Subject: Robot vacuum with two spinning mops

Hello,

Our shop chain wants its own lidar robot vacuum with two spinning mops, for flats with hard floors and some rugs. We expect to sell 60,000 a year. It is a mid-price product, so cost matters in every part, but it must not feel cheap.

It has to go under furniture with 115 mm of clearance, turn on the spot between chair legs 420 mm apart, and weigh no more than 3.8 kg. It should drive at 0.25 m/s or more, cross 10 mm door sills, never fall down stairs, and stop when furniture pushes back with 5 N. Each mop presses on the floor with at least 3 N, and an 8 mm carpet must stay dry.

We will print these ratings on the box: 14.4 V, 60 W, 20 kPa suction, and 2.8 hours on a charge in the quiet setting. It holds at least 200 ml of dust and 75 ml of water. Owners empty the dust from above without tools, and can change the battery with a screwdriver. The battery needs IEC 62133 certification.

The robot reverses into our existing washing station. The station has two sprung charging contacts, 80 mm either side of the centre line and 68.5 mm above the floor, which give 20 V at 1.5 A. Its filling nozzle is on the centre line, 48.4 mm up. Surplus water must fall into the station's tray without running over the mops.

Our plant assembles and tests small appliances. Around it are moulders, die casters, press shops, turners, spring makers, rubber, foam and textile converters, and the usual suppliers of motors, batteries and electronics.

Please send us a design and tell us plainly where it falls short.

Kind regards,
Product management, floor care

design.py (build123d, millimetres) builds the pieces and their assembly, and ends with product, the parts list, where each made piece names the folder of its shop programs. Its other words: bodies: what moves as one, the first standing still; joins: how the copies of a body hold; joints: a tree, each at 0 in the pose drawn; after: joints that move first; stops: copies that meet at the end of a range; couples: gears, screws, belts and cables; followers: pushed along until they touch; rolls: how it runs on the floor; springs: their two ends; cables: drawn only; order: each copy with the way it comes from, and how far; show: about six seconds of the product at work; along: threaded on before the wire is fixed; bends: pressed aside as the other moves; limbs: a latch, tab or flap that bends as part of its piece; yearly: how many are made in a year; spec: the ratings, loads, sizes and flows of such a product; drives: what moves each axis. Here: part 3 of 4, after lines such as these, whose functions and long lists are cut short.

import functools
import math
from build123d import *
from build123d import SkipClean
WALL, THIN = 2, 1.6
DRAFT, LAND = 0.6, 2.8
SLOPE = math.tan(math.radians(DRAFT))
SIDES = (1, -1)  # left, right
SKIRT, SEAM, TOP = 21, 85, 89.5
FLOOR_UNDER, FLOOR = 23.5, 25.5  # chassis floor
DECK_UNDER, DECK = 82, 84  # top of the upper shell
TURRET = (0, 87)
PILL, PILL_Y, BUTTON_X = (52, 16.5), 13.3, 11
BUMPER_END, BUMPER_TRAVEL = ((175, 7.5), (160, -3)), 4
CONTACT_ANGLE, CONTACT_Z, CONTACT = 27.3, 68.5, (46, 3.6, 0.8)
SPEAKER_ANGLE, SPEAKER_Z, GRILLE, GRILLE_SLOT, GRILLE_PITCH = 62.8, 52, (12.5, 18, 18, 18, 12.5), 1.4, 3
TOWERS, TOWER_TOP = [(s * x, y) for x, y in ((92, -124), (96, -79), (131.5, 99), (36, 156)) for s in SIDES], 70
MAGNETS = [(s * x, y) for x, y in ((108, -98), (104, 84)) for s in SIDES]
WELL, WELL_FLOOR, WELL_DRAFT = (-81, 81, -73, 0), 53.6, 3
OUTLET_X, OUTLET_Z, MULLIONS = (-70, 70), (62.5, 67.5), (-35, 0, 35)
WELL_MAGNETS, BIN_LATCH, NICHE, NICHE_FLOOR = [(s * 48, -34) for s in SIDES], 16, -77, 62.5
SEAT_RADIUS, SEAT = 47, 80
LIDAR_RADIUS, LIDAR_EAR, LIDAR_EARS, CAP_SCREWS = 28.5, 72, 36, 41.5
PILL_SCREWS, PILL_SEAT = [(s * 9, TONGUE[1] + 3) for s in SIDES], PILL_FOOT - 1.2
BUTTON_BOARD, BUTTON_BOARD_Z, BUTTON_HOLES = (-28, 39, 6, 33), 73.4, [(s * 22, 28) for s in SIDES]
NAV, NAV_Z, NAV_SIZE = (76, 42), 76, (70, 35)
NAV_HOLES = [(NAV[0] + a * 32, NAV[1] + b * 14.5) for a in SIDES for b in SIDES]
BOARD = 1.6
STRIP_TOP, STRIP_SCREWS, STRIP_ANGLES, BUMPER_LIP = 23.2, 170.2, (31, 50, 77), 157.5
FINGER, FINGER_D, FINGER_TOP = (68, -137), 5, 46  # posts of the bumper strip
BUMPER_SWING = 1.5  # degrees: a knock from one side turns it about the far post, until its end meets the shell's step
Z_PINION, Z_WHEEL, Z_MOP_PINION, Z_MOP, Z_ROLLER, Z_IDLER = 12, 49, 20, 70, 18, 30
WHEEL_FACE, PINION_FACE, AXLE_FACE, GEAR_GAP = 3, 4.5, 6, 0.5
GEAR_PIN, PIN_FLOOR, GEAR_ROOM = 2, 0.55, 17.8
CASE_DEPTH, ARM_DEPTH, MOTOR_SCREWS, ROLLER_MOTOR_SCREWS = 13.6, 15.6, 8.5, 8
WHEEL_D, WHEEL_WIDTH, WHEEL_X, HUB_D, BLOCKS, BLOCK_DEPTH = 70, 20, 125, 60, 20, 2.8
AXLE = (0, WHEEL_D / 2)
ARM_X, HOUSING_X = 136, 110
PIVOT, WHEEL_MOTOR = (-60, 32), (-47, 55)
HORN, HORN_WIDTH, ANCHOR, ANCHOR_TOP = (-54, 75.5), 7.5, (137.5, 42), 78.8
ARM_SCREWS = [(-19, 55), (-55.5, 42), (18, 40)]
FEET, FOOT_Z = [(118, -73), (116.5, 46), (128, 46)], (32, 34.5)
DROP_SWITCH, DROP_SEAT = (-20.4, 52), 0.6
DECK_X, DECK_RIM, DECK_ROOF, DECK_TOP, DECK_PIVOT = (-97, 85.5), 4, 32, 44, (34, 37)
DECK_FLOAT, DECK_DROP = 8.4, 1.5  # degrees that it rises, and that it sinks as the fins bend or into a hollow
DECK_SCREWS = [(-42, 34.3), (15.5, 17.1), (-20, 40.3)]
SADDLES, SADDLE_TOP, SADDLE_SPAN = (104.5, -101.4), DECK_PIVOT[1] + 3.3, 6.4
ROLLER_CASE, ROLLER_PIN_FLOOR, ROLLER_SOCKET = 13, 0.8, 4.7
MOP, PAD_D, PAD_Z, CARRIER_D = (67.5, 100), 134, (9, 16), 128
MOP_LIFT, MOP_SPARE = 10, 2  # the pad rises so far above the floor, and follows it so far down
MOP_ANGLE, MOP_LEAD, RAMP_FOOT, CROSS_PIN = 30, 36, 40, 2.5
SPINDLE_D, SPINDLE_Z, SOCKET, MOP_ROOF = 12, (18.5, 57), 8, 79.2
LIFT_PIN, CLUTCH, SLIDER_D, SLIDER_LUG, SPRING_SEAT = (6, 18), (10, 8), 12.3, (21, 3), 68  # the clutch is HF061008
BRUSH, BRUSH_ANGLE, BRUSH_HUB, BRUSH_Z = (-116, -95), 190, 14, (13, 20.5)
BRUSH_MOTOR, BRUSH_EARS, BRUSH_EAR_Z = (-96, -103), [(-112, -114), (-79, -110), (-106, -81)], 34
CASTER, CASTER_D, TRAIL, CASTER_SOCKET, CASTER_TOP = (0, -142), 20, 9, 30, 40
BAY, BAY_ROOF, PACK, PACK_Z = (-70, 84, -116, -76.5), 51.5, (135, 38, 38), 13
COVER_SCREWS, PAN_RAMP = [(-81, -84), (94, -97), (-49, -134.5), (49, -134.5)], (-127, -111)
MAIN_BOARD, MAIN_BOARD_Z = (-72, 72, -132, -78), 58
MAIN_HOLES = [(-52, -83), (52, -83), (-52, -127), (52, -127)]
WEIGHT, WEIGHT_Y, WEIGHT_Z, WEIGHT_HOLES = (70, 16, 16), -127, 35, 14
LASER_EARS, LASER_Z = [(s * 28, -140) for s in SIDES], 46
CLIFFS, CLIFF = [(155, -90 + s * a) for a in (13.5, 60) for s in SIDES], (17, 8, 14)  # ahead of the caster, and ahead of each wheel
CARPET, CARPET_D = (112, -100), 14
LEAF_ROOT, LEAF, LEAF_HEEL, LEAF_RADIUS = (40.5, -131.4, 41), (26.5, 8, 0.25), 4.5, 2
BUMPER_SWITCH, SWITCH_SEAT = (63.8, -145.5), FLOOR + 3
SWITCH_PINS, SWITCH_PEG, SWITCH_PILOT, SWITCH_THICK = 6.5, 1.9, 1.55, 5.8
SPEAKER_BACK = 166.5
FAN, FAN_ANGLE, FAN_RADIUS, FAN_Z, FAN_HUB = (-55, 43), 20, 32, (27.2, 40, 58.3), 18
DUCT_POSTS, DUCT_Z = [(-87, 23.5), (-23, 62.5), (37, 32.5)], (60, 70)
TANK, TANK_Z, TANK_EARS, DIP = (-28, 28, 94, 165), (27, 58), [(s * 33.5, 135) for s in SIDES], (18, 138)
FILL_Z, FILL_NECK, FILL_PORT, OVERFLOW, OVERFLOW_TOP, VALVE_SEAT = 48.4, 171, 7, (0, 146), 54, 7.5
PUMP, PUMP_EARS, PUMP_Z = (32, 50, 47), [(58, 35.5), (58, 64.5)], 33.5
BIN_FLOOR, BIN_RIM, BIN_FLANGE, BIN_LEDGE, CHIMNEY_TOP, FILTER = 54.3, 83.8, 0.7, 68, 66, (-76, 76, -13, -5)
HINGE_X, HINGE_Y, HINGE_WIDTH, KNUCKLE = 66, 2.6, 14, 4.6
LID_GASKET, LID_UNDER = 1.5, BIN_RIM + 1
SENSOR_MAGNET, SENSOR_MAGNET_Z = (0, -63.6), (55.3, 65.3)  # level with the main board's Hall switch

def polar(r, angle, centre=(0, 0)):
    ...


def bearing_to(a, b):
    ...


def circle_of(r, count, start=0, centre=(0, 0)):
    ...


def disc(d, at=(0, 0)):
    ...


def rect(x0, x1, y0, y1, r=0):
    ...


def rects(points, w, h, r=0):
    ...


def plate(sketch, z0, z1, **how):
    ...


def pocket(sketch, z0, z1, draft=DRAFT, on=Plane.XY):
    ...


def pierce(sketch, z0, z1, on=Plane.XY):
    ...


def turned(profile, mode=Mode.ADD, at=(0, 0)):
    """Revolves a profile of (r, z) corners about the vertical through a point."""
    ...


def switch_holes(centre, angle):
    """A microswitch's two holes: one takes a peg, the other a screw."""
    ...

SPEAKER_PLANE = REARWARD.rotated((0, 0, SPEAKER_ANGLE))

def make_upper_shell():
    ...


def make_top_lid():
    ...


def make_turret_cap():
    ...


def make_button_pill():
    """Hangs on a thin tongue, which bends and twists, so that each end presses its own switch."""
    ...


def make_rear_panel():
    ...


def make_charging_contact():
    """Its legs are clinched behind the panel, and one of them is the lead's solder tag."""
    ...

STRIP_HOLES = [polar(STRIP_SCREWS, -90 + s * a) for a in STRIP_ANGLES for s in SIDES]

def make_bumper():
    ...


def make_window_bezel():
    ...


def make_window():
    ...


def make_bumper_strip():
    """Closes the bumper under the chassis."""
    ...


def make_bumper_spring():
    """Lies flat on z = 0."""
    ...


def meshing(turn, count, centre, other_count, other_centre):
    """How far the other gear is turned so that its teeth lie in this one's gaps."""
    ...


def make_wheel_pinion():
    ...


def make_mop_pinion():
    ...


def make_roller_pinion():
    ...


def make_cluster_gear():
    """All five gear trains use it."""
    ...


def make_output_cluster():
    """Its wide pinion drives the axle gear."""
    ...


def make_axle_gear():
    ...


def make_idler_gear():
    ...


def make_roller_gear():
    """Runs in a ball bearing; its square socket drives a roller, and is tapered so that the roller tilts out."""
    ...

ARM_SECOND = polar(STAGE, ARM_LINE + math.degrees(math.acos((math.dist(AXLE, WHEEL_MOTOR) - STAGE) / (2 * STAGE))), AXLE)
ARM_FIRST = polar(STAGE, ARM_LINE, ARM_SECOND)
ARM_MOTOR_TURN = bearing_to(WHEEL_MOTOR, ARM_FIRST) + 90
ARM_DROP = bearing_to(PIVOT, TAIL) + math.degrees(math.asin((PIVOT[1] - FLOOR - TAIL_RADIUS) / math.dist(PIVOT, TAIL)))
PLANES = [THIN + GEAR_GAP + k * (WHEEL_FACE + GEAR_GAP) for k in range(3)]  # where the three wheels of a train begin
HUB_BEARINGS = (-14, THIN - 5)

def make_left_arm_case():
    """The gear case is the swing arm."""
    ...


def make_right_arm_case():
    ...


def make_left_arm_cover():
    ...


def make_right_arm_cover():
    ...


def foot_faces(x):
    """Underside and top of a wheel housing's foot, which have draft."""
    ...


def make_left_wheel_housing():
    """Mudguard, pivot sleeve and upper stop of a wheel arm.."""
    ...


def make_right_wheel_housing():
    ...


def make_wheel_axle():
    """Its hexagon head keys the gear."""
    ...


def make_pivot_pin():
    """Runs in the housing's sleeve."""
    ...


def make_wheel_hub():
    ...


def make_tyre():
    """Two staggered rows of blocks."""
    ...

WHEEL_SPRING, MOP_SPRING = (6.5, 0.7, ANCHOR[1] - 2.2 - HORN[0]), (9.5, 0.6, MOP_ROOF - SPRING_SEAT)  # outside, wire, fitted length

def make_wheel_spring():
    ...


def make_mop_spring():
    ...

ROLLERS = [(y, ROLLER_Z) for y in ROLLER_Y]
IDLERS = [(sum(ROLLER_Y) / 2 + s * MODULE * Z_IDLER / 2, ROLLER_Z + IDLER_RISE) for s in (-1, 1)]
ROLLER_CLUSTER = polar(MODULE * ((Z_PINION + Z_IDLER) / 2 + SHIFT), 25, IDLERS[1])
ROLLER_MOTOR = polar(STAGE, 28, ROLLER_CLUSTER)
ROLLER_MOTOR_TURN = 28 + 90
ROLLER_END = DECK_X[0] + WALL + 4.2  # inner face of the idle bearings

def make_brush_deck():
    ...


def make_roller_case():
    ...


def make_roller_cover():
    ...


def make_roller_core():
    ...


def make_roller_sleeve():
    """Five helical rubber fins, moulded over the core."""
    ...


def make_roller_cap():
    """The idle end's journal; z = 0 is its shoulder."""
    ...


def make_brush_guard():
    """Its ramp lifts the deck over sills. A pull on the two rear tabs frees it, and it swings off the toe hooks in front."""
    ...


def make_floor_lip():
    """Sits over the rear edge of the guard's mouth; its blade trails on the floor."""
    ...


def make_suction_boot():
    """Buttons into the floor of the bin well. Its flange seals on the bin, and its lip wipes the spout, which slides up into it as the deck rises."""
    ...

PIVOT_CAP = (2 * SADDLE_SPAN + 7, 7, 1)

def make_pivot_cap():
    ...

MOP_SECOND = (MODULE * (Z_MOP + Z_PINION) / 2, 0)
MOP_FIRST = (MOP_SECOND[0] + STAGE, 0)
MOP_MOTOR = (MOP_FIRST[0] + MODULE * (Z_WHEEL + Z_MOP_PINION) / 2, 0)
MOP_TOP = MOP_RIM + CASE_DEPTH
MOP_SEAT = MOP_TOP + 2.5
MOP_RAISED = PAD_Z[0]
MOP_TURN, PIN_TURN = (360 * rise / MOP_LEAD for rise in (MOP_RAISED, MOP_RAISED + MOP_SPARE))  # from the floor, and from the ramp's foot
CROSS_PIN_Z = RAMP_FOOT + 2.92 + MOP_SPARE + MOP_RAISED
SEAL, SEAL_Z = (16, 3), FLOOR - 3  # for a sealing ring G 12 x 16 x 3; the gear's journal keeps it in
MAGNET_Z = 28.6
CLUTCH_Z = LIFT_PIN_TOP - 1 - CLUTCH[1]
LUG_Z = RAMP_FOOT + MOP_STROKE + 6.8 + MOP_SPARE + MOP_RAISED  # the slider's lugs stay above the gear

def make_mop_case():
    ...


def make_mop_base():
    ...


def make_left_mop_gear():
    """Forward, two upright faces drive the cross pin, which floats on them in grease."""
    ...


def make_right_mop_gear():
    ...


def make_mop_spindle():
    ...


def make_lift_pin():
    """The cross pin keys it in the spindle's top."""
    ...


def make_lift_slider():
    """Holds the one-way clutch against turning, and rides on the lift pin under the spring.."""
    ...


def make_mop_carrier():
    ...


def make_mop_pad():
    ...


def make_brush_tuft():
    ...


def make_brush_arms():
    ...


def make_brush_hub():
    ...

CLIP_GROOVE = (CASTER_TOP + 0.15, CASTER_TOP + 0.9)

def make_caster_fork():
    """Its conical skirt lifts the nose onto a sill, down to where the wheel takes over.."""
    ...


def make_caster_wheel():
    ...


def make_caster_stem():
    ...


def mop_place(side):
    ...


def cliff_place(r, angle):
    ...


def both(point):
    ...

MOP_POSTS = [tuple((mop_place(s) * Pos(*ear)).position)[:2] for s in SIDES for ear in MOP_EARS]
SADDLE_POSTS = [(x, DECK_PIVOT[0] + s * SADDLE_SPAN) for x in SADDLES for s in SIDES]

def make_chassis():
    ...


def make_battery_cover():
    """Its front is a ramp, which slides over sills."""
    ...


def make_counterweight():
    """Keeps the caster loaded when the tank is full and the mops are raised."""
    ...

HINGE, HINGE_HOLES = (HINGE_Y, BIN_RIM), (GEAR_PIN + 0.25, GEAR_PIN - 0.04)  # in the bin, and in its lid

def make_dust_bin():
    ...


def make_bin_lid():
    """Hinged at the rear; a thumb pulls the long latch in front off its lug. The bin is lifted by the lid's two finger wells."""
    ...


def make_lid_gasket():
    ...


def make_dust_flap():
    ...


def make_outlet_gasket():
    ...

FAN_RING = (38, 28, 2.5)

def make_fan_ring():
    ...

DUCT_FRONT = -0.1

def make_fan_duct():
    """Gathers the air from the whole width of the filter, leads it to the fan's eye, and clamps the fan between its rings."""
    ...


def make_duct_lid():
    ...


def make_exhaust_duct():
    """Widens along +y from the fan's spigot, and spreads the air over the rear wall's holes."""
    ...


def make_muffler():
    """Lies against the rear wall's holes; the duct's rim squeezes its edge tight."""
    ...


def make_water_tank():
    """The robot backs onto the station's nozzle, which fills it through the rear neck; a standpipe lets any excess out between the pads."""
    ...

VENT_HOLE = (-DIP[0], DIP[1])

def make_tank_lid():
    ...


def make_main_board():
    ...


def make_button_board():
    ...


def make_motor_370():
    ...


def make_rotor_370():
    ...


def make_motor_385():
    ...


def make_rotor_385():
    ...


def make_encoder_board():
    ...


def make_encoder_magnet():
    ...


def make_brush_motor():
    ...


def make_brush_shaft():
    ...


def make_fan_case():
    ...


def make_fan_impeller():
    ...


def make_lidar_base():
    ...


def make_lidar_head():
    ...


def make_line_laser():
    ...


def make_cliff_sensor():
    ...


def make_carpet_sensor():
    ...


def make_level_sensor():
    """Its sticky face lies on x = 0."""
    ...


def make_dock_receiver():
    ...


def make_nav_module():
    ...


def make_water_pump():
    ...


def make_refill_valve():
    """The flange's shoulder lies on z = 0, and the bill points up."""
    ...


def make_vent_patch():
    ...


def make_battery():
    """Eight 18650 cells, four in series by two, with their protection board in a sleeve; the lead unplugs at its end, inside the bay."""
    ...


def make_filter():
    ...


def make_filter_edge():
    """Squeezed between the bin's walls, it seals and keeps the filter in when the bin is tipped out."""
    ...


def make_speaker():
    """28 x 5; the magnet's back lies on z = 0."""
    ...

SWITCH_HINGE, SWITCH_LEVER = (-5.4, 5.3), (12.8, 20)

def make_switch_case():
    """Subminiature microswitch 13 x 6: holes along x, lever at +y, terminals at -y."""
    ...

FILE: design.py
def make_switch_lever():
    length, slope = SWITCH_LEVER
    with BuildPart() as lever:
        plate(disc(1.2, SWITCH_HINGE) + Pos(*SWITCH_HINGE) * Rot(0, 0, slope) * rect(0, length, -0.15, 0.15), 1.3, SWITCH_THICK - 1.3)
    return lever.part


def ring(bore, outside, width):
    with BuildPart() as part:
        plate(disc(outside) - disc(bore), 0, width)
    return part.part


def make_685_inner():
    return ring(5, 6.9, 5)


def make_685_outer():
    return ring(6.95, 11, 5)


def make_684_inner():
    return ring(4, 5.6, 4)


def make_684_outer():
    return ring(5.65, 9, 4)


def make_6700_inner():
    return ring(10, 11.7, 4)


def make_6700_outer():
    return ring(11.75, 15, 4)


def make_hook_ring():
    return ring(74, 112, 0.5)

def make_spindle_seal():
    outside, width = SEAL[0] / 2, SEAL[1]
    with BuildPart() as seal:
        turned([(outside, 0), (outside, width), (SPINDLE_D / 2 + 0.4, width), (SPINDLE_D / 2, 0.6), (SPINDLE_D / 2 + 0.5, 0.3), (outside - 0.9, width - 0.8), (outside - 0.9, 0)])
    return seal.part


def make_clutch_cup():
    return ring(CLUTCH[0] - 1.2, *CLUTCH)


def make_clutch_rollers():
    return ring(LIFT_PIN[0], CLUTCH[0] - 1.25, CLUTCH[1])


def dowel(d, length):
    with BuildPart() as pin:
        Cylinder(d / 2, length, align=(Align.CENTER, Align.CENTER, Align.MIN))
        chamfer(pin.edges().filter_by(GeomType.CIRCLE), 0.2)
    return pin.part


def make_gear_pin():
    return dowel(GEAR_PIN, 14)


def make_arm_pin():
    return dowel(GEAR_PIN, 16)


def make_idler_pin():
    return dowel(GEAR_PIN, 8)


def make_cross_pin():
    return dowel(CROSS_PIN, 16)


def make_caster_axle():
    return dowel(3, 20)


def make_magnet():
    return dowel(6, 3)


def make_sensor_magnet():
    return dowel(10, 10)


def make_clip():
    with BuildPart() as clip:
        plate(disc(9) - disc(4) - rect(0, 5, -1.65, 1.65), 0, 0.7)
    return clip.part


def pan_screw(d, length, head, height, point):
    with BuildPart() as screw:
        turned([(0, -length), (d / 2 - point, -length), (d / 2, 2 * point - length), (d / 2, 0), (head / 2, 0), (head / 2, 0.5 * height), (0.3 * head, height), (0, height)])
        pocket(rects([(0, 0)], 0.5 * head, 0.13 * head) + rects([(0, 0)], 0.13 * head, 0.5 * head), height, 0.45 * height, 0)
    return screw.part


def make_screw():
    return pan_screw(2.9, 9.5, 5.5, 2.4, 1.15)


def make_long_screw():
    return pan_screw(2.9, 22, 5.5, 2.4, 1.15)


def make_brush_screw():
    return pan_screw(2.2, 9.5, 4.2, 1.8, 0.9)


def make_small_screw():
    return pan_screw(2.2, 6.5, 4.2, 1.8, 0.9)


def make_switch_screw():
    return pan_screw(2, 10, 3.6, 1.5, 0.5)


def make_washer_screw():
    return pan_screw(2.2, 6.5, 6, 1.8, 0.9)


def make_motor_screw():
    return pan_screw(3, 4, 5.6, 2.4, 0.2)


def make_roller_motor_screw():
    return pan_screw(2.5, 4, 5, 2.1, 0.2)


def make_strip_screw():
    """Countersunk; the head's top lies on z = 0."""
    with BuildPart() as screw:
        turned([(0, -8), (0.3, -8), (1.1, -6.4), (1.1, -1), (2.1, 0), (0, 0)])
        pierce(rects([(0, 0)], 2.1, 0.5) + rects([(0, 0)], 0.5, 2.1), 0, -0.8)
    return screw.part


# Where the copies stand

def upright(point, z, turn=0):
    return Location((point[0], point[1], z), (0, 0, turn))


def hanging(point, z, turn=0):
    return upright(point, z, turn) * Rot(180, 0, 0)


def across(side, x, point=(0, 0), turn=0, way=1):
    """At (y, z) = point and so far out on that side; the piece's z points outward (way = 1) or inward."""
    return Location(Plane((side * x, *point), x_dir=(0, *polar(1, turn)), z_dir=(side * way, 0, 0)))


def sideways(side, x):
    """For a left piece, or its mirror image, that is drawn in (y, z)."""
    return Location(Plane.YZ.offset(side * x))


def facing_forward(point):
    return Location(Plane(point, x_dir=(1, 0, 0), z_dir=(0, -1, 0)))


ARM_TURNS = [0]
for ahead, behind in ((AXLE, ARM_SECOND), (ARM_SECOND, ARM_FIRST), (ARM_FIRST, WHEEL_MOTOR)):
    ARM_TURNS.append(meshing(ARM_TURNS[-1], Z_WHEEL, ahead, Z_PINION, behind))
MOP_TURNS = [meshing(0, Z_MOP, (0, 0), Z_PINION, MOP_SECOND)]
MOP_TURNS.append(meshing(MOP_TURNS[0], Z_WHEEL, MOP_SECOND, Z_PINION, MOP_FIRST))
MOP_TURNS.append(meshing(MOP_TURNS[1], Z_WHEEL, MOP_FIRST, Z_MOP_PINION, MOP_MOTOR))
IDLER_TURNS = [meshing(0, Z_ROLLER, ROLLERS[1], Z_IDLER, IDLERS[1])]
IDLER_TURNS.insert(0, meshing(IDLER_TURNS[0], Z_IDLER, IDLERS[1], Z_IDLER, IDLERS[0]))
ROLLER_TURNS = [meshing(IDLER_TURNS[0], Z_IDLER, IDLERS[0], Z_ROLLER, ROLLERS[0]), 0]
CLUSTER_TURN = meshing(IDLER_TURNS[1], Z_IDLER, IDLERS[1], Z_PINION, ROLLER_CLUSTER)
PINION_TURN = meshing(CLUSTER_TURN, Z_WHEEL, ROLLER_CLUSTER, Z_PINION, ROLLER_MOTOR)

GEAR_X = DECK_X[1]
FAN_PLACE = upright(FAN, 0, FAN_ANGLE)
EXHAUST_PLACE = upright((0, 0), 0, FAN_ANGLE)
LEVEL_PLACE = Pos(TANK[0], 112, TANK_Z[1]) * Rot(0, -DRAFT, 0) * Pos(0, 0, -3)
OUTLET_PLACE = Pos(sum(OUTLET_X) / 2, DUCT_FRONT, DUCT_Z[0]) * Rot(90 - WELL_DRAFT, 0, 0) * Pos(0, sum(OUTLET_Z) / 2 - DUCT_Z[0], 0)
SPEAKER_PLACE = Location(SPEAKER_PLANE) * Pos(0, SPEAKER_Z, SPEAKER_BACK + 0.03)
WHEEL_MOTORS = [across(s, ARM_X, WHEEL_MOTOR, ARM_MOTOR_TURN) for s in SIDES]
MOP_MOTORS = [mop_place(s) * hanging(MOP_MOTOR, MOP_SEAT, 90) for s in SIDES]
ROLLER_DRIVE = across(1, GEAR_X, ROLLER_MOTOR, ROLLER_MOTOR_TURN)
SPINDLES = [mop_place(s) * Rot(0, 0, s * PIN_TURN - 90) for s in SIDES]
ROLLER_PLACES = [across(1, 0, centre, turn) for centre, turn in zip(ROLLERS, ROLLER_TURNS)]
SWITCHES = [Location(Plane((x, *DROP_SWITCH), x_dir=(0, 0, -1), z_dir=(-1, 0, 0))) for x in (HOUSING_X - DROP_SEAT, SWITCH_THICK + DROP_SEAT - HOUSING_X)] + [
    upright(BUMPER_SWITCH, SWITCH_SEAT), hanging(both(BUMPER_SWITCH)[1], SWITCH_SEAT + SWITCH_THICK, 180)]
LEVER_HINGE = (BUMPER_SWITCH[0] + SWITCH_HINGE[0], BUMPER_SWITCH[1] + SWITCH_HINGE[1])
LEVER_HELD = SWITCH_LEVER[1] - bearing_to(LEVER_HINGE, FINGER) + math.degrees(
    math.asin((FINGER_D / 2 - (SWITCH_SEAT + 1.3 - STRIP_TOP) * SLOPE + 0.15) / math.dist(LEVER_HINGE, FINGER)))  # by the bumper's post
LEVERS = [place * Pos(*SWITCH_HINGE) * Rot(0, 0, -held) * Pos(*[-v for v in SWITCH_HINGE]) for place, held in zip(SWITCHES, (0, 0, LEVER_HELD, LEVER_HELD))]
LEAVES = [facing_forward((s * LEAF_ROOT[0], *LEAF_ROOT[1:])) * Rot(0, 0, 90 - 90 * s) for s in SIDES]
WHEEL_SPRINGS = [Location(Plane((s * ANCHOR[0], *HORN), z_dir=(0, 1, 0))) for s in SIDES]

SCREWS = {
    "Screw": {
        "shell": [hanging(p, TOWER_TOP - WALL) for p in TOWERS],
        "cover": [hanging(p, FLOOR_UNDER - WALL) for p in COVER_SCREWS],
        "wheels": [upright(p, foot_faces(foot[0])[1]) for foot in FEET for p in both(foot)],
        "mops": [upright(p, MOP_TOP) for p in MOP_POSTS],
        "deck": [upright(p, SADDLE_TOP + PIVOT_CAP[2]) for p in SADDLE_POSTS],
        "brush": [upright(p, BRUSH_EAR_Z + WALL) for p in BRUSH_EARS],
        "duct": [upright(p, DUCT_Z[0] + WALL) for p in DUCT_POSTS],
        "tank": [upright(p, TANK_Z[1]) for p in TANK_EARS],
        "pump": [upright(p, PUMP_Z + WALL) for p in PUMP_EARS],
        "laser": [upright(p, LASER_Z + WALL) for p in LASER_EARS],
        "lidar": [hanging(p, LIDAR_EAR - WALL) for p in circle_of(LIDAR_EARS, 4, 0, TURRET)],
    },
    "Washer screw": {
        "springs": [upright(p, ANCHOR_TOP) for p in both(ANCHOR)],
        "board": [upright(p, MAIN_BOARD_Z + BOARD) for p in MAIN_HOLES],
        "buttons": [hanging(p, BUTTON_BOARD_Z) for p in BUTTON_HOLES],
    },
    "Small screw": {
        "left": [across(1, ARM_X + ARM_DEPTH + THIN, p) for p in ARM_SCREWS],
        "right": [across(-1, ARM_X + ARM_DEPTH + THIN, p) for p in ARM_SCREWS],
        "roller case": [across(1, GEAR_X - WALL + 0.35 - (DECK_TOP - p[1]) * SLOPE, p, way=-1) for p in DECK_SCREWS[:2]],
        "cap": [upright(p, SEAT + WALL) for p in circle_of(CAP_SCREWS, 4, 45, TURRET)],
        "nav": [hanging(p, NAV_Z - BOARD) for p in NAV_HOLES],
        "leaves": [leaf * Pos(0, 0, LEAF[2]) for leaf in LEAVES],
        "pill": [hanging((x, PILL_Y + y), PILL_SEAT) for x, y in PILL_SCREWS],
    },
    "Switch screw": {
        **{side: [across(s, HOUSING_X - DROP_SEAT - SWITCH_THICK, switch_holes(DROP_SWITCH, 90)[0], way=-1)] for side, s in zip(("left", "right"), SIDES)},
        "bumper": [upright(p, SWITCH_SEAT + SWITCH_THICK) for p in both(switch_holes(BUMPER_SWITCH, 180)[0])],
    },
    "Motor screw": {
        **{side: [motor * Pos(s * MOTOR_SCREWS, 0, THIN) for s in SIDES] for side, motor in zip(("left", "right"), WHEEL_MOTORS)},
        **{side + " mop": [motor * Pos(s * MOTOR_SCREWS, 0, THIN) for s in SIDES] for side, motor in zip(("left", "right"), MOP_MOTORS)},
    },
}


def places(kind):
    return [place for group in SCREWS[kind].values() for place in group]


def copies(piece, *numbers):
    return [f"{piece}-{n}" for n in numbers]


def screws(kind, use):
    """The names of the screws that do one job."""
    uses = [name for name, group in SCREWS[kind].items() for _ in group]
    return [f"{kind}-{k + 1}" for k, name in enumerate(uses) if name == use]


if __name__ == "__main__":
    contact, leaf, cluster, tyre, hub = make_charging_contact(), make_bumper_spring(), make_cluster_gear(), make_tyre(), make_wheel_hub()
    axle, axle_gear, pivot_pin, gear_pin = make_wheel_axle(), make_axle_gear(), make_pivot_pin(), make_gear_pin()
    can, rotor, wheel_pinion, mop_pinion = make_motor_370(), make_rotor_370(), make_wheel_pinion(), make_mop_pinion()
    encoder_board, encoder_magnet, wheel_spring, mop_spring = make_encoder_board(), make_encoder_magnet(), make_wheel_spring(), make_mop_spring()
    inner_685, outer_685, inner_684, outer_684 = make_685_inner(), make_685_outer(), make_684_inner(), make_684_outer()
    inner_6700, outer_6700, idler, roller_gear = make_6700_inner(), make_6700_outer(), make_idler_gear(), make_roller_gear()
    core, sleeve, roller_cap, pivot_cap = make_roller_core(), make_roller_sleeve(), make_roller_cap(), make_pivot_cap()
    mop_case, mop_base, spindle, carrier, mop_pad = make_mop_case(), make_mop_base(), make_mop_spindle(), make_mop_carrier(), make_mop_pad()
    lift_pin, slider, clutch_cup, clutch_rollers = make_lift_pin(), make_lift_slider(), make_clutch_cup(), make_clutch_rollers()
    output_cluster, arm_pin, valve, switch_screw = make_output_cluster(), make_arm_pin(), make_refill_valve(), make_switch_screw()
    hooks, seal, cross_pin, magnet, tuft = make_hook_ring(), make_spindle_seal(), make_cross_pin(), make_magnet(), make_brush_tuft()
    switch, lever, cliff, fan_ring = make_switch_case(), make_switch_lever(), make_cliff_sensor(), make_fan_ring()
    screw, washer_screw, small_screw, motor_screw = make_screw(), make_washer_screw(), make_small_screw(), make_motor_screw()
    roller_motor_screw, strip_screw, long_screw = make_roller_motor_screw(), make_strip_screw(), make_long_screw()
    assembly = Compound(children=[
        Location() * make_chassis(),  # Chassis-1
        Location() * make_upper_shell(),  # Upper shell-1
        Location() * make_top_lid(),  # Top lid-1
        upright(TURRET, 0) * make_turret_cap(),  # Turret cap-1
        Pos(0, PILL_Y) * make_button_pill(),  # Button pill-1
        Location() * make_rear_panel(),  # Rear panel-1
        *[upright((0, 0), CONTACT_Z, -s * CONTACT_ANGLE) * contact for s in SIDES],  # Charging contact
        Location() * make_battery_cover(),  # Battery cover-1
        Location() * make_bumper(),  # Bumper-1
        Location() * make_window_bezel(),  # Window bezel-1
        Location() * make_window(),  # Window-1
        Location() * make_bumper_strip(),  # Bumper strip-1
        *[place * leaf for place in LEAVES],  # Bumper spring
        sideways(1, HOUSING_X) * make_left_wheel_housing(),  # Left wheel housing-1
        sideways(-1, HOUSING_X) * make_right_wheel_housing(),  # Right wheel housing-1
        sideways(1, ARM_X) * make_left_arm_case(),  # Left arm case-1
        sideways(-1, ARM_X) * make_right_arm_case(),  # Right arm case-1
        sideways(1, ARM_X) * make_left_arm_cover(),  # Left arm cover-1
        sideways(-1, ARM_X) * make_right_arm_cover(),  # Right arm cover-1
        *[across(s, HOUSING_X, PIVOT) * pivot_pin for s in SIDES],  # Pivot pin
        *[place * wheel_spring for place in WHEEL_SPRINGS],  # Wheel spring
        *[place * can for place in WHEEL_MOTORS],  # Wheel motor
        *[place * rotor for place in WHEEL_MOTORS],  # Wheel rotor
        *[place * encoder_board for place in WHEEL_MOTORS],  # Encoder board
        *[place * encoder_magnet for place in WHEEL_MOTORS],  # Encoder magnet
        *[across(s, ARM_X + THIN + 0.2, WHEEL_MOTOR, ARM_TURNS[3]) * wheel_pinion for s in SIDES],  # Wheel pinion
        *[across(s, ARM_X + PLANES[0], ARM_FIRST, ARM_TURNS[2]) * cluster for s in SIDES],  # Cluster gear
        *[across(s, ARM_X + PLANES[1], ARM_SECOND, ARM_TURNS[1]) * output_cluster for s in SIDES],  # Output cluster
        *[across(s, ARM_X + PIN_FLOOR, p) * arm_pin for s in SIDES for p in (ARM_FIRST, ARM_SECOND)],  # Arm pin
        *[across(s, ARM_X + PLANES[2], AXLE) * axle_gear for s in SIDES],  # Axle gear
        *[across(s, ARM_X, AXLE) * axle for s in SIDES],  # Wheel axle
        *[across(s, ARM_X + w, AXLE) * inner_685 for s in SIDES for w in HUB_BEARINGS],  # Hub bearing inner
        *[across(s, ARM_X + w, AXLE) * outer_685 for s in SIDES for w in HUB_BEARINGS],  # Hub bearing outer
        *[across(s, WHEEL_X, AXLE) * hub for s in SIDES],  # Wheel hub
        *[across(s, WHEEL_X, AXLE) * tyre for s in SIDES],  # Tyre
        *[mop_place(s) * mop_case for s in SIDES],  # Mop case
        *[mop_place(s) * mop_base for s in SIDES],  # Mop base
        *[place * can for place in MOP_MOTORS],  # Mop motor
        *[place * rotor for place in MOP_MOTORS],  # Mop rotor
        *[mop_place(s) * hanging(MOP_MOTOR, MOP_TOP - THIN - 0.3, MOP_TURNS[2]) * mop_pinion for s in SIDES],  # Mop pinion
        *[mop_place(s) * hanging(p, MOP_TOP - w, t) * cluster for s in SIDES for p, w, t in zip((MOP_FIRST, MOP_SECOND), PLANES, MOP_TURNS[1::-1])],  # Cluster gear
        *[mop_place(s) * hanging(p, MOP_TOP - PIN_FLOOR) * gear_pin for s in SIDES for p in (MOP_FIRST, MOP_SECOND)],  # Gear pin
        mop_place(1) * make_left_mop_gear(),  # Left mop gear-1
        mop_place(-1) * make_right_mop_gear(),  # Right mop gear-1
        *[place * spindle for place in SPINDLES],  # Mop spindle
        *[place * facing_forward((0, 8, CROSS_PIN_Z)) * cross_pin for place in SPINDLES],  # Cross pin
        *[place * lift_pin for place in SPINDLES],  # Lift pin
        *[mop_place(s) * slider for s in SIDES],  # Lift slider
        *[upright(p, CLUTCH_Z) * clutch_cup for p in both(MOP)],  # Clutch cup
        *[upright(p, CLUTCH_Z) * clutch_rollers for p in both(MOP)],  # Clutch rollers
        *[upright(p, SPRING_SEAT) * mop_spring for p in both(MOP)],  # Mop spring
        *[upright(p, SEAL_Z) * seal for p in both(MOP)],  # Spindle seal
        *[place * carrier for place in SPINDLES],  # Mop carrier
        *[upright(p, PAD_Z[1]) * hooks for p in both(MOP)],  # Hook ring
        *[upright(p, PAD_Z[0]) * mop_pad for p in both(MOP)],  # Mop pad
        *[upright(p, z) * magnet for p in both(MOP) for z in (MAGNET_Z, MAGNET_Z - 3)],  # Magnet
        *[upright(p, z) * magnet for z in (DECK - 3, DECK) for p in MAGNETS],  # Magnet
        *[upright(p, z) * magnet for z in (WELL_FLOOR - 3, WELL_FLOOR) for p in WELL_MAGNETS],  # Magnet
        upright(SENSOR_MAGNET, SENSOR_MAGNET_Z[0]) * make_sensor_magnet(),  # Sensor magnet-1
        Location() * make_brush_deck(),  # Brush deck-1
        sideways(1, GEAR_X) * make_roller_case(),  # Roller case-1
        sideways(1, GEAR_X) * make_roller_cover(),  # Roller cover-1
        ROLLER_DRIVE * make_motor_385(),  # Roller motor-1
        ROLLER_DRIVE * make_rotor_385(),  # Roller rotor-1
        across(1, GEAR_X + 8.8, ROLLER_MOTOR, PINION_TURN) * make_roller_pinion(),  # Roller pinion-1
        across(1, GEAR_X + ROLLER_CASE - GEAR_GAP, ROLLER_CLUSTER, CLUSTER_TURN, -1) * cluster,  # Cluster gear-7
        *[across(1, GEAR_X + ROLLER_PIN_FLOOR, p) * gear_pin for p in (ROLLER_CLUSTER, IDLERS[0])],  # Gear pin
        across(1, GEAR_X + ROLLER_PIN_FLOOR, IDLERS[1]) * make_idler_pin(),  # Idler pin-1
        *[across(1, GEAR_X + 5.5, p, t) * idler for p, t in zip(IDLERS, IDLER_TURNS)],  # Idler gear
        *[place * Pos(0, 0, GEAR_X) * roller_gear for place in ROLLER_PLACES],  # Roller gear
        *[place * Pos(0, 0, GEAR_X) * inner_6700 for place in ROLLER_PLACES],  # Drive bearing inner
        *[place * Pos(0, 0, GEAR_X) * outer_6700 for place in ROLLER_PLACES],  # Drive bearing outer
        *[place * core for place in ROLLER_PLACES],  # Roller core
        *[place * sleeve for place in ROLLER_PLACES],  # Roller sleeve
        *[place * Pos(0, 0, ROLLER_END) * roller_cap for place in ROLLER_PLACES],  # Roller cap
        *[place * Pos(0, 0, ROLLER_END - 4) * inner_684 for place in ROLLER_PLACES],  # Idle bearing inner
        *[place * Pos(0, 0, ROLLER_END - 4) * outer_684 for place in ROLLER_PLACES],  # Idle bearing outer
        Location() * make_brush_guard(),  # Brush guard-1
        Location() * make_floor_lip(),  # Floor lip-1
        Location() * make_suction_boot(),  # Suction boot-1
        *[Pos(x, DECK_PIVOT[0], SADDLE_TOP) * pivot_cap for x in SADDLES],  # Pivot cap
        Location() * make_brush_motor(),  # Brush motor-1
        upright(BRUSH, 0, BRUSH_ANGLE) * make_brush_shaft(),  # Brush shaft-1
        upright(BRUSH, 0, BRUSH_ANGLE) * make_brush_hub(),  # Brush hub-1
        upright(BRUSH, 0, BRUSH_ANGLE) * make_brush_arms(),  # Brush arms-1
        *[upright(BRUSH, 0, BRUSH_ANGLE + angle) * tuft for angle in (0, 120, 240)],  # Brush tuft
        upright(CASTER, 0) * make_caster_fork(),  # Caster fork-1
        upright(CASTER, 0) * make_caster_stem(),  # Caster stem-1
        upright(CASTER, CLIP_GROOVE[0] + 0.02, -90) * make_clip(),  # Caster clip-1
        across(1, 0, (CASTER[1] + TRAIL, CASTER_D / 2)) * make_caster_wheel(),  # Caster wheel-1
        across(1, -10, (CASTER[1] + TRAIL, CASTER_D / 2)) * make_caster_axle(),  # Caster axle-1
        Location() * make_dust_bin(),  # Dust bin-1
        Location() * make_bin_lid(),  # Bin lid-1
        Pos(0, 0, LID_UNDER - LID_GASKET) * make_lid_gasket(),  # Lid gasket-1
        Pos(0, 0, CHIMNEY_TOP) * make_dust_flap(),  # Dust flap-1
        Location() * make_filter(),  # Filter-1
        Location() * make_filter_edge(),  # Filter edge-1
        *[across(s, HINGE_X - HINGE_WIDTH / 2, HINGE) * gear_pin for s in SIDES],  # Hinge pin
        OUTLET_PLACE * make_outlet_gasket(),  # Outlet gasket-1
        Location() * make_fan_duct(),  # Fan duct-1
        Location() * make_duct_lid(),  # Duct lid-1
        FAN_PLACE * make_fan_case(),  # Fan case-1
        FAN_PLACE * make_fan_impeller(),  # Fan impeller-1
        *[upright(FAN, z) * fan_ring for z in (FLOOR, DUCT_Z[0] - FAN_RING[2])],  # Fan ring
        EXHAUST_PLACE * make_exhaust_duct(),  # Exhaust duct-1
        EXHAUST_PLACE * make_muffler(),  # Muffler-1
        Location() * make_water_tank(),  # Water tank-1
        Location() * make_tank_lid(),  # Tank lid-1
        upright(VENT_HOLE, TANK_Z[1] + THIN) * make_vent_patch(),  # Vent patch-1
        facing_forward((0, FILL_NECK, FILL_Z)) * valve,  # Refill valve-1
        hanging(OVERFLOW, OVERFLOW_TOP) * valve,  # Overflow valve-1
        LEVEL_PLACE * make_level_sensor(),  # Level sensor-1
        Location() * make_water_pump(),  # Water pump-1
        Pos(BAY[0] + 0.6, sum(BAY[2:]) / 2, PACK_Z) * make_battery(),  # Battery-1
        Pos(0, WEIGHT_Y, WEIGHT_Z) * make_counterweight(),  # Counterweight-1
        Pos(0, 0, MAIN_BOARD_Z) * make_main_board(),  # Main board-1
        Pos(0, 0, BUTTON_BOARD_Z) * make_button_board(),  # Button board-1
        Location() * make_nav_module(),  # Navigation module-1
        upright(TURRET, 0) * make_lidar_base(),  # Lidar base-1
        upright(TURRET, 0) * make_lidar_head(),  # Lidar head-1
        Location() * make_line_laser(),  # Line laser-1
        *[cliff_place(*place) * cliff for place in CLIFFS],  # Cliff sensor
        upright(CARPET, 0) * make_carpet_sensor(),  # Carpet sensor-1
        Location() * make_dock_receiver(),  # Dock receiver-1
        SPEAKER_PLACE * make_speaker(),  # Speaker-1
        *[place * switch for place in SWITCHES],  # Switch case
        *[place * lever for place in LEVERS],  # Switch lever
        *[place * screw for place in places("Screw")],  # Screw
        *[place * washer_screw for place in places("Washer screw")],  # Washer screw
        *[place * small_screw for place in places("Small screw")],  # Small screw
        *[place * motor_screw for place in places("Motor screw")],  # Motor screw
        *[ROLLER_DRIVE * Pos(s * ROLLER_MOTOR_SCREWS, 0, THIN) * roller_motor_screw for s in SIDES],  # Roller motor screw
        *[upright(p, WEIGHT_Z + WEIGHT[2]) * long_screw for p in both((WEIGHT_HOLES, WEIGHT_Y))],  # Long screw
        hanging(BRUSH, BRUSH_Z[0]) * make_brush_screw(),  # Brush screw-1
        *[hanging(p, SKIRT) * strip_screw for p in STRIP_HOLES],  # Strip screw
        *[across(1, GEAR_X + ROLLER_CASE + THIN, p) * strip_screw for p in DECK_SCREWS],  # Cover screw
        *[place * switch_screw for place in places("Switch screw")],  # Switch screw
    ])


# The product

X, Y, Z = (1, 0, 0), (0, 1, 0), (0, 0, 1)
BELOW, FRONT = (0, 0, -1), (0, -1, 0)
WHITE, BLACK, GREY, NATURAL = "white plastic", "black plastic", "dark grey plastic", "#ece6d6 plastic"
POM = "acetal (POM)"
MADE = {
    ("ABS", WHITE): ["Chassis", "Upper shell", "Top lid", "Battery cover", "Bumper", "Window bezel", "Caster fork"],
    ("ABS", BLACK): ["Left wheel housing", "Right wheel housing", "Left arm case", "Right arm case", "Left arm cover", "Right arm cover", "Wheel hub",
                     "Mop carrier", "Fan duct", "Duct lid", "Exhaust duct"],
    ("ABS", GREY): ["Brush deck", "Roller case"],
    ("PA6", GREY): ["Roller cover"],
    ("ABS", "light grey plastic"): ["Brush guard"],
    ("ABS", "clear"): ["Dust bin", "Bin lid"],
    ("PC-ABS", WHITE): ["Turret cap", "Bumper strip"],
    ("PC", WHITE): ["Button pill"],
    ("PC", BLACK): ["Rear panel", "Window"],
    ("PP", "#3fc7bb plastic"): ["Brush hub"],
    ("ABS", NATURAL): ["Water tank", "Tank lid"],
    ("PA6", BLACK): ["Mop case", "Mop base", "Mop spindle", "Caster wheel"],
    ("PA6", NATURAL): ["Idler gear", "Wheel pinion", "Mop pinion", "Roller pinion"],
    (POM, NATURAL): ["Cluster gear", "Output cluster", "Axle gear", "Roller gear", "Roller cap", "Left mop gear", "Right mop gear", "Lift slider"],
    ("TPE", "black rubber"): ["Tyre", "Brush arms", "Suction boot"],
    ("TPE", "#3fc7bb plastic"): ["Roller sleeve"],
    ("rubber", "black rubber"): ["Floor lip"],
    ("silicone", "light grey plastic"): ["Dust flap"],
    ("foam", GREY): ["Outlet gasket", "Lid gasket", "Fan ring"],
    ("foam", "light grey plastic"): ["Muffler"],
    ("fabric", "#b5b1a8 fabric"): ["Mop pad"],
    ("aluminium 6063-T6", "aluminium"): ["Roller core"],
    ("cold-heading steel C10C", "zinc steel"): ["Pivot pin", "Caster stem"],
    ("cold-heading steel C10C", "blackened steel"): ["Wheel axle"],
    ("hardened shaft steel", "steel"): ["Lift pin"],
    ("mild steel S235", "zinc steel"): ["Counterweight"],
    ("galvanised steel DX51D", "zinc steel"): ["Pivot cap"],
    ("stainless spring steel 301", "stainless steel"): ["Bumper spring"],
    ("stainless steel 304", "stainless steel"): ["Wheel spring", "Mop spring"],
    ("brass C260", "nickel"): ["Charging contact"],
    ("FR4", "green"): ["Main board", "Button board"],
}
pieces = {name: {"folder": name.lower().replace(" ", "_"), "material": material, "finish": finish} for (material, finish), names in MADE.items() for name in names}
pieces["Bumper spring"]["flexible"] = True

pieces["Charging contact"]["set"] = True


def unit(name, material, finish, grams, **more):
    return {"bought": name, "material": material, "finish": finish, "grams": grams, **more}


def motor(name, case, moving, grams, pitch_circle, d, pitch):
    holes = [{"male": False, "d": d, "pitch": pitch, "from": (s * pitch_circle, 0, 0), "to": (s * pitch_circle, 0, -3)} for s in SIDES]
    return {case: unit(name, "steel", "zinc steel", grams, threads=holes), moving: unit(name, "steel", "steel", 1)}


FAN_NAME = "brushless suction motor with centrifugal fan and driver, 14.4 V 36 W, 36000 rpm, 20 kPa"
LIDAR_NAME = "time-of-flight lidar 5 V 1.5 W with brushless scan motor, 6 rev/s"
BRUSH_NAME = "side brush gear motor 14.4 V 1.5 W, 24:1, 180 rpm, 0.03 N m"
SWITCH_NAME = "D2F-FL subminiature detector switch 12.8 x 5.8, 1 A 30 V"
CLUTCH_NAME = "one-way roller clutch HF061008, 6 x 10 x 8, with knurled cup"
VALVE = unit("duckbill check valve 8 mm", "silicone", "light grey plastic", 0.5)
SUNK_SCREW = unit("countersunk thread-forming screw ISO 7050 ST2.2 x 8", "steel", "zinc steel", 0.2,
                  threads=[{"male": True, "d": 2.2, "pitch": -0.8, "from": (0, 0, -1), "to": (0, 0, -8)}])
FILTER_NAME = "pleated E11 air filter 153 x 26 x 8, 72 pleats, with mesh and foam edge"
BEARING_NAME = "ball bearing 6700 ZZ, 10 x 15 x 4"
pieces |= {
    **motor("brushed DC motor 370, 14.4 V 3 W, 6000 rpm, knurled double shaft", "Wheel motor", "Wheel rotor", 54, MOTOR_SCREWS, 3, 0.5),
    **motor("brushed DC motor 370, 14.4 V 6 W, 11000 rpm, knurled shaft", "Mop motor", "Mop rotor", 54, MOTOR_SCREWS, 3, 0.5),
    **motor("brushed DC motor 385, 14.4 V 12 W, 9500 rpm, knurled shaft", "Roller motor", "Roller rotor", 75, ROLLER_MOTOR_SCREWS, 2.5, 0.45),
    "Encoder board": unit("Hall encoder board for 370 motor, 3.3 V", "FR4", "green", 1.5),
    "Encoder magnet": unit("encoder magnet disc 11 x 2, 12 poles", "ferrite", BLACK, 0.6),
    "Brush motor": unit(BRUSH_NAME, "ABS", GREY, 68), "Brush shaft": unit(BRUSH_NAME, POM, NATURAL, 2),
    "Fan case": unit(FAN_NAME, "PBT", BLACK, 135), "Fan impeller": unit(FAN_NAME, "PBT", GREY, 25),
    "Lidar base": unit(LIDAR_NAME, "PC", BLACK, 75), "Lidar head": unit(LIDAR_NAME, "PC", BLACK, 45),
    "Switch case": unit(SWITCH_NAME, "PBT", BLACK, 0.5), "Switch lever": unit(SWITCH_NAME, "stainless steel 301", "stainless steel", 0.1),
    "Battery": unit("lithium-ion battery pack 14.4 V 5200 mAh, 4S2P 18650, with protection board and thermistor", "PVC", "#2468d8 plastic", 410),
    "Water pump": unit("twin-outlet peristaltic water pump 5 V 1 W", "ABS", GREY, 48),
    "Refill valve": VALVE, "Overflow valve": VALVE,
    "Level sensor": unit("self-adhesive capacitive water level strip 3.3 V, I2C", "FR4", "green", 0.7),
    "Filter": unit(FILTER_NAME, "paper", WHITE, 14), "Filter edge": unit(FILTER_NAME, "foam", GREY, 0.4),
    "Navigation module": unit("Linux navigation module 70 x 35 with Wi-Fi, 5 V 3 W", "FR4", "#1c2430 plastic", 22),
    "Line laser": unit("line laser and camera module 5 V 0.5 W", "PC", BLACK, 24),
    "Cliff sensor": unit("infrared cliff sensor 3.3 V in a clear snap-in housing", "PC", "clear", 4),
    "Carpet sensor": unit("ultrasonic carpet sensor 14 mm, 5 V, in a snap-in holder", "PC", BLACK, 5),
    "Dock receiver": unit("infrared docking receiver 3.3 V", "PC", BLACK, 1),
    "Speaker": unit("sealed voice speaker 28 mm, 8 ohm, 1 W", "steel", BLACK, 5.5),
    "Brush tuft": unit("flat tuft of nylon bristles 4.4 x 1.6", "nylon bristles", GREY, 0.3, flexible=True),
    "Hook ring": unit("self-adhesive hook tape ring 112 x 74", "nylon fabric", BLACK, 2),
    "Vent patch": unit("self-adhesive ePTFE vent patch 8 mm on a polyester backing", "PET", WHITE, 0.1),
    "Spindle seal": unit("sealing ring G 12 x 16 x 3", "rubber NBR", "black rubber", 0.6),
    "Clutch cup": unit(CLUTCH_NAME, "steel", "steel", 1.2), "Clutch rollers": unit(CLUTCH_NAME, "steel", "steel", 0.8),
    "Hub bearing inner": {"bought": "BEARING 685"}, "Hub bearing outer": {"bought": "BEARING 685"},
    "Idle bearing inner": {"bought": "BEARING 684"}, "Idle bearing outer": {"bought": "BEARING 684"},
    "Drive bearing inner": unit(BEARING_NAME, "steel", "steel", 0.6), "Drive bearing outer": unit(BEARING_NAME, "steel", "steel", 1.2),
    "Gear pin": {"bought": "ISO2338 2x14"}, "Arm pin": {"bought": "ISO2338 2x16"},
    # The grooves that raise these pins by 0.2 are not drawn; they lie in the piece that grips the pin, and only plain lengths run
    "Idler pin": unit("half-length grooved pin ISO 8745 2 x 8", "steel", "steel", 0.2), "Cross pin": unit("centre-grooved pin ISO 8743 2.5 x 16", "steel", "steel", 0.6),
    "Caster axle": unit("centre-grooved pin ISO 8742 3 x 20", "steel", "steel", 1.1), "Hinge pin": unit("centre-grooved pin ISO 8742 2 x 14", "steel", "steel", 0.3),
    "Caster clip": {"bought": "DIN6799 4"}, "Magnet": {"bought": "MAGNET 6x3"}, "Sensor magnet": {"bought": "MAGNET 10x10"},
    "Screw": {"bought": "TAPPING 2.9x9.5"}, "Long screw": {"bought": "TAPPING 2.9x22"},
    "Small screw": {"bought": "TAPPING 2.2x6.5"}, "Brush screw": {"bought": "TAPPING 2.2x9.5"},
    # The motor screws are bought with a locking patch
    "Motor screw": {"bought": "ISO7045 M3x4"}, "Roller motor screw": {"bought": "ISO7045 M2.5x4"},
    "Washer screw": unit("washer-head thread-forming screw ST2.2 x 6.5", "steel", "zinc steel", 0.5,
                         threads=[{"male": True, "d": 2.2, "pitch": -0.8, "from": (0, 0, 0), "to": (0, 0, -6.5)}]),
    "Switch screw": unit("pan-head thread-forming screw 2 x 10 for plastics", "steel", "zinc steel", 0.3,
                         threads=[{"male": True, "d": 2, "pitch": -0.9, "from": (0, 0, 0), "to": (0, 0, -10)}]),
    "Strip screw": SUNK_SCREW, "Cover screw": SUNK_SCREW,
}

bodies, joints, joins, couples, stops, followers, springs, drives, order = {"frame": ["Chassis-1"]}, [], [], [], [], [], [], [], []


def joint(name, on, moving, at, axis, kind="hinge", **more):
    bodies[name] = moving
    joints.append({"name": name, "type": kind, "on": on, "moves": name, "at": at, "axis": axis, **more})


def join(how, *pairs):
    joins.extend([a, b, how] for a, b in pairs)


def gearing(follows, drive, ratio, driven, driver):
    couples.append({"follows": follows, "drive": drive, "ratio": ratio, "between": [driven, driver]})


def put(names, way=None, travel=60):
    step = {"put": [names] if isinstance(names, str) else names}
    return step | {"from": way, "travel": travel} if way else step


def group(name, *steps):
    return {"group": name, "steps": list(steps)}


def at(place, *point):
    return tuple((place * Pos(*point)).position)


def way(place, *direction):
    return tuple(Vector(at(place, *direction)) - place.position)


def switch_lever(name, n, pressed_by, held=0):
    place = SWITCHES[n - 1]
    joint(name, "frame", [f"Switch lever-{n}"], at(place, *SWITCH_HINGE, SWITCH_THICK / 2), way(place, 0, 0, -1), range=(-held, SWITCH_LEVER[1] - 0.3 - held))
    followers.append({"joint": name, "between": [f"Switch lever-{n}", pressed_by], "toward": -1})


WHEEL_RATIO = Z_WHEEL / Z_PINION
for n, (side, s) in enumerate(zip(("left", "right"), SIDES), 1):
    # Wheel module
    out, inward, Side = (s, 0, 0), (-s, 0, 0), side.capitalize()
    arm, wheel = f"{side} wheel arm", f"{side} wheel"
    case, cover, housing = f"{Side} arm case-1", f"{Side} arm cover-1", f"{Side} wheel housing-1"
    first, second = f"Cluster gear-{n}", f"Output cluster-{n}"
    pins, inners, outers = (copies(piece, 2 * n - 1, 2 * n) for piece in ("Arm pin", "Hub bearing inner", "Hub bearing outer"))
    can, rotor, gear, axle, hub, tyre, pivot, drive_pinion, board, magnet = (f"{piece}-{n}" for piece in (
        "Wheel motor", "Wheel rotor", "Axle gear", "Wheel axle", "Wheel hub", "Tyre", "Pivot pin", "Wheel pinion", "Encoder board", "Encoder magnet"))
    joint(arm, "frame", [case, cover, can, board, pivot, *pins, *outers, *screws("Small screw", side), *screws("Motor screw", side)],
          (s * WHEEL_X, *PIVOT), X, range=(-ARM_DROP, 0), holds_by="load", lifted=True)
    joint(wheel, arm, [axle, gear, hub, tyre, *inners], (s * WHEEL_X, *AXLE), X)
    joint(f"{wheel} second gear", arm, [second], (s * (ARM_X + PLANES[2]), *ARM_SECOND), X)
    joint(f"{wheel} first gear", arm, [first], (s * (ARM_X + PLANES[1]), *ARM_FIRST), X)
    joint(f"{wheel} rotor", arm, [rotor, drive_pinion, magnet], (s * ARM_X, *WHEEL_MOTOR), X)
    gearing(f"{wheel} second gear", wheel, -WHEEL_RATIO, second, gear)
    gearing(f"{wheel} first gear", f"{wheel} second gear", -WHEEL_RATIO, first, second)
    gearing(f"{wheel} rotor", f"{wheel} first gear", -WHEEL_RATIO, drive_pinion, first)
    drives.append({"joint": wheel, "by": [can, rotor], "rated": 0.17, "peak": 0.7, "speed": 490})
    switch_lever(f"{wheel} switch", n, can)
    stops += [{"joint": arm, "at": 0, "between": [case, housing]}, {"joint": arm, "at": -ARM_DROP, "between": [case, "Chassis-1"]}]
    springs.append({"copy": f"Wheel spring-{n}", "from": [arm, at(WHEEL_SPRINGS[n - 1], 0, 0, 0)], "to": ["frame", at(WHEEL_SPRINGS[n - 1], 0, 0, WHEEL_SPRING[2])]})
    join("press", (pivot, case), *[(piece, axle) for piece in (gear, hub, *inners)], (drive_pinion, rotor), (magnet, rotor))
    join("glue", *[(outer, case) for outer in outers])
    join("overmould", (tyre, hub))
    join("solder", (board, can))
    order += [
        group(f"{wheel} hub", put(hub), put(tyre, out, 30)),  # the tyre is moulded on
        group(f"{wheel} axle", put(axle), put(gear, inward, 40)),
        group(f"{wheel} motor", put([can, rotor]), put(board, inward, 10), put(magnet, inward, 10)),
        # The first bearing's inner ring is backed through the empty bore while the axle is pressed in;
        # the second bearing, by its inner ring, and the hub are pressed on against the axle's head
        group(f"{wheel} module", put(case), put(pins, out, 25), put([inners[1], outers[1]], out, 25),
              put(f"@{wheel} motor", inward, 20), put(screws("Motor screw", side), out, 25), put(drive_pinion, out, 25),
              put(first, out, 25), put(second, out, 25), put(f"@{wheel} axle", out, 45), put([inners[0], outers[0]], inward, 15), put(f"@{wheel} hub", inward, 30),
              put(cover, out, 15), put(screws("Small screw", side), out, 15), put(housing, inward, 70),
              put(pivot, inward, 50), put([f"Switch case-{n}", f"Switch lever-{n}"], inward, 15), put(screws("Switch screw", side), inward, 15)),
    ]

    # Mop drive
    mop, lift, place = f"{side} mop", f"{side} mop lift", mop_place(s)
    first, second = copies("Cluster gear", 2 * n + 1, 2 * n + 2)
    pins, magnets = copies("Gear pin", 2 * n - 1, 2 * n), copies("Magnet", 2 * n - 1, 2 * n)
    gear = f"{Side} mop gear-1"
    can, rotor, drive_pinion, case, base, spindle, pin, carrier, hooks, cloth, seal, spring = (f"{piece}-{n}" for piece in (
        "Mop motor", "Mop rotor", "Mop pinion", "Mop case", "Mop base", "Mop spindle", "Cross pin", "Mop carrier", "Hook ring", "Mop pad", "Spindle seal", "Mop spring"))
    lift_pin, slider, cup, rollers = (f"{piece}-{n}" for piece in ("Lift pin", "Lift slider", "Clutch cup", "Clutch rollers"))
    stroke = sorted(s * 360 * rise / MOP_LEAD for rise in (-MOP_SPARE - MOP_RAISED, MOP_LIFT - MOP_RAISED))
    joint(mop, "frame", [gear], at(place, 0, 0, MOP_TOP), Z)
    # The mop's motor works the lift by running in reverse, so the lift has no drive of its own
    joint(lift, mop, [spindle, pin, lift_pin, rollers, carrier, hooks, cloth, *magnets], at(place, 0, 0, CROSS_PIN_Z), Z, "screw", pitch=s * MOP_LEAD, range=stroke,
          holds_by=[cup, rollers], lifted=True)  # the floor stops the pad before the ramp's foot
    joint(f"{mop} slider", "frame", [slider, cup], at(place, 0, 0, LUG_Z), Z, "slide", range=(-MOP_SPARE - MOP_RAISED, MOP_LIFT - MOP_RAISED))
    followers.append({"joint": f"{mop} slider", "between": [slider, lift_pin], "toward": -1})
    joint(f"{mop} second gear", "frame", [second], at(place, *MOP_SECOND, MOP_TOP - PLANES[2]), Z)
    joint(f"{mop} first gear", "frame", [first], at(place, *MOP_FIRST, MOP_TOP - PLANES[1]), Z)
    joint(f"{mop} rotor", "frame", [rotor, drive_pinion], at(place, *MOP_MOTOR, MOP_SEAT), Z)
    gearing(f"{mop} second gear", mop, -Z_MOP / Z_PINION, second, gear)
    gearing(f"{mop} first gear", f"{mop} second gear", -WHEEL_RATIO, first, second)
    gearing(f"{mop} rotor", f"{mop} first gear", -Z_WHEEL / Z_MOP_PINION, drive_pinion, first)
    drives.append({"joint": mop, "by": [can, rotor], "rated": 0.2, "peak": 0.6, "speed": 1000})
    stops += [{"joint": lift, "at": end, "between": [pin, gear]} for end in stroke]
    springs.append({"copy": spring, "from": [f"{mop} slider", at(place, 0, 0, SPRING_SEAT)], "to": ["frame", at(place, 0, 0, MOP_ROOF)]})
    join("press", (drive_pinion, rotor), (pin, spindle), (cup, slider), (seal, base))
    join("press", (cloth, carrier))  # the boss centres the pad, and hook-and-loop holds it
    join("weld", (base, case))
    join("magnet", magnets)
    join("glue", (hooks, carrier), (magnets[0], spindle), (magnets[1], carrier))
    order += [
        group(f"{mop} spindle", put(spindle), put(magnets[0], BELOW, 20), put(lift_pin, Z, 15), put(pin, way(SPINDLES[n - 1], 0, 1, 0), 20)),
        group(f"{mop} clutch", put(slider), put([cup, rollers], BELOW, 15)),
        group(f"{mop} shaft", put(gear), put(f"@{mop} spindle", Z, 50), put(f"@{mop} clutch", Z, 15), put(spring, Z, 10)),
        group(f"{mop} base", put(base), put(seal, Z, 15)),
        group(f"{mop} drive", put(case), put(pins, BELOW, 25), put([can, rotor], Z, 20), put(screws("Motor screw", mop), BELOW, 25), put(drive_pinion, BELOW, 25),
              put(first, BELOW, 25), put(second, BELOW, 25), put(f"@{mop} shaft", BELOW, 60), put(f"@{mop} base", BELOW, 20)),
        group(f"{mop} disc", put(carrier), put(magnets[1], Z, 10), put(hooks, BELOW, 10), put(cloth, BELOW, 15)),
    ]

    # Bumper switch
    switch_lever(f"{side} bumper switch", n + 2, "Bumper strip-1", LEVER_HELD)

# Brush deck
joint("brush deck", "frame", ["Brush deck-1", "Roller case-1", "Roller cover-1", "Roller motor-1", "Brush guard-1", "Floor lip-1", "Idler pin-1",
                              *copies("Gear pin", 5, 6), *copies("Drive bearing outer", 1, 2), *copies("Idle bearing outer", 1, 2), *copies("Roller motor screw", 1, 2),
                              *copies("Cover screw", 1, 2, 3), *screws("Small screw", "roller case")],
      (0, *DECK_PIVOT), X, range=(-DECK_FLOAT, DECK_DROP), holds_by="load", lifted=True)
stops += [{"joint": "brush deck", "at": DECK_DROP, "between": ["Brush deck-1", "Chassis-1"]}, {"joint": "brush deck", "at": -DECK_FLOAT, "between": ["Brush deck-1", "Upper shell-1"]}]
for n, (end, centre, idler_centre) in enumerate(zip(("front", "rear"), ROLLERS, IDLERS), 1):
    gear, core, sleeve, cap, drive_inner, drive_outer, idle_inner, idle_outer = (f"{piece}-{n}" for piece in (
        "Roller gear", "Roller core", "Roller sleeve", "Roller cap", "Drive bearing inner", "Drive bearing outer", "Idle bearing inner", "Idle bearing outer"))
    joint(f"{end} roller", "brush deck", [gear, core, sleeve, cap, drive_inner, idle_inner], (0, *centre), X)
    joint(f"{end} idler", "brush deck", [f"Idler gear-{n}"], (GEAR_X + 7, *idler_centre), X)
    join("press", (cap, core), (idle_inner, cap), (drive_inner, gear))
    join("glue", (drive_outer, "Roller case-1"))
    join("overmould", (sleeve, core))
    # The sleeve is moulded on
    order.append(group(f"{end} roller", put(core), put(sleeve, X, 190), put(cap, (-1, 0, 0), 15), put([idle_inner, idle_outer], (-1, 0, 0), 10)))
joint("roller cluster", "brush deck", ["Cluster gear-7"], (GEAR_X + 9, *ROLLER_CLUSTER), X)
joint("roller rotor", "brush deck", ["Roller rotor-1", "Roller pinion-1"], (GEAR_X, *ROLLER_MOTOR), X)
gearing("rear idler", "rear roller", -Z_ROLLER / Z_IDLER, "Idler gear-2", "Roller gear-2")
gearing("front idler", "rear idler", -1, "Idler gear-1", "Idler gear-2")
gearing("front roller", "front idler", -Z_IDLER / Z_ROLLER, "Roller gear-1", "Idler gear-1")
gearing("roller cluster", "rear idler", -Z_IDLER / Z_PINION, "Cluster gear-7", "Idler gear-2")
gearing("roller rotor", "roller cluster", -WHEEL_RATIO, "Roller pinion-1", "Cluster gear-7")
drives.append({"joint": "rear roller", "by": ["Roller motor-1", "Roller rotor-1"], "rated": 0.045, "peak": 0.13, "speed": 7800})
join("press", ("Idler pin-1", "Roller case-1"), ("Roller pinion-1", "Roller rotor-1"))
join("snap", ("Brush guard-1", "Brush deck-1"))
join("glue", ("Floor lip-1", "Brush guard-1"))

# Side brush, caster, bumper, lidar and fan
TUFTS = copies("Brush tuft", 1, 2, 3)
joint("side brush", "frame", ["Brush shaft-1", "Brush hub-1", "Brush arms-1", *TUFTS, "Brush screw-1"], (*BRUSH, FLOOR), Z)
joint("caster swivel", "frame", ["Caster fork-1", "Caster stem-1", "Caster clip-1"], (*CASTER, CASTER_TOP - 5), Z)
joint("caster wheel", "caster swivel", ["Caster wheel-1", "Caster axle-1"], (0, CASTER[1] + TRAIL, CASTER_D / 2), X)
# With its middle half way back it swings as in a knock from one side: one post is near its stop, and the other near the front of its slot
joint("bumper", "frame", ["Bumper-1", "Window bezel-1", "Window-1", "Bumper strip-1", *copies("Strip screw", *range(1, 7))], (0, FINGER[1], FLOOR), Y, "turn-slide",
      about=Z, range={"slide": (0, BUMPER_TRAVEL), "turn": (-BUMPER_SWING, BUMPER_SWING)}, after={"bumper.slide": BUMPER_TRAVEL / 2})
joint("lidar", "frame", ["Lidar head-1"], (*TURRET, SEAT), Z)
joint("fan", "frame", ["Fan impeller-1"], (*FAN, FAN_Z[1]), Z)
stops += [{"joint": "bumper.slide", "at": end, "between": [piece, "Chassis-1"]} for end, piece in ((0, "Bumper strip-1"), (BUMPER_TRAVEL, "Bumper-1"))]
drives += [{"joint": "side brush", "by": ["Brush motor-1", "Brush shaft-1"], "rated": 0.03, "peak": 0.1, "speed": 1080},
           {"joint": "lidar", "by": ["Lidar base-1", "Lidar head-1"], "rated": 0.003, "peak": 0.006, "speed": 2160},
           {"joint": "fan", "by": ["Fan case-1", "Fan impeller-1"], "rated": 0.008, "peak": 0.012, "speed": 216000}]
CLIFF_SENSORS, HINGE_PINS = copies("Cliff sensor", 1, 2, 3, 4), copies("Hinge pin", 1, 2)
SHELL_MAGNETS, LID_MAGNETS, BIN_MAGNETS = copies("Magnet", 5, 6, 7, 8, 13, 14), copies("Magnet", 9, 10, 11, 12), copies("Magnet", 15, 16)
join("overmould", *[("Brush arms-1", tuft) for tuft in TUFTS])
join("press", ("Brush arms-1", "Brush hub-1"), ("Caster stem-1", "Caster fork-1"), ("Caster axle-1", "Caster wheel-1"),
     ("Filter edge-1", "Dust bin-1"), ("Dust flap-1", "Dust bin-1"), *[(pin, "Bin lid-1") for pin in HINGE_PINS], ("Refill valve-1", "Water tank-1"), ("Overflow valve-1", "Water tank-1"))
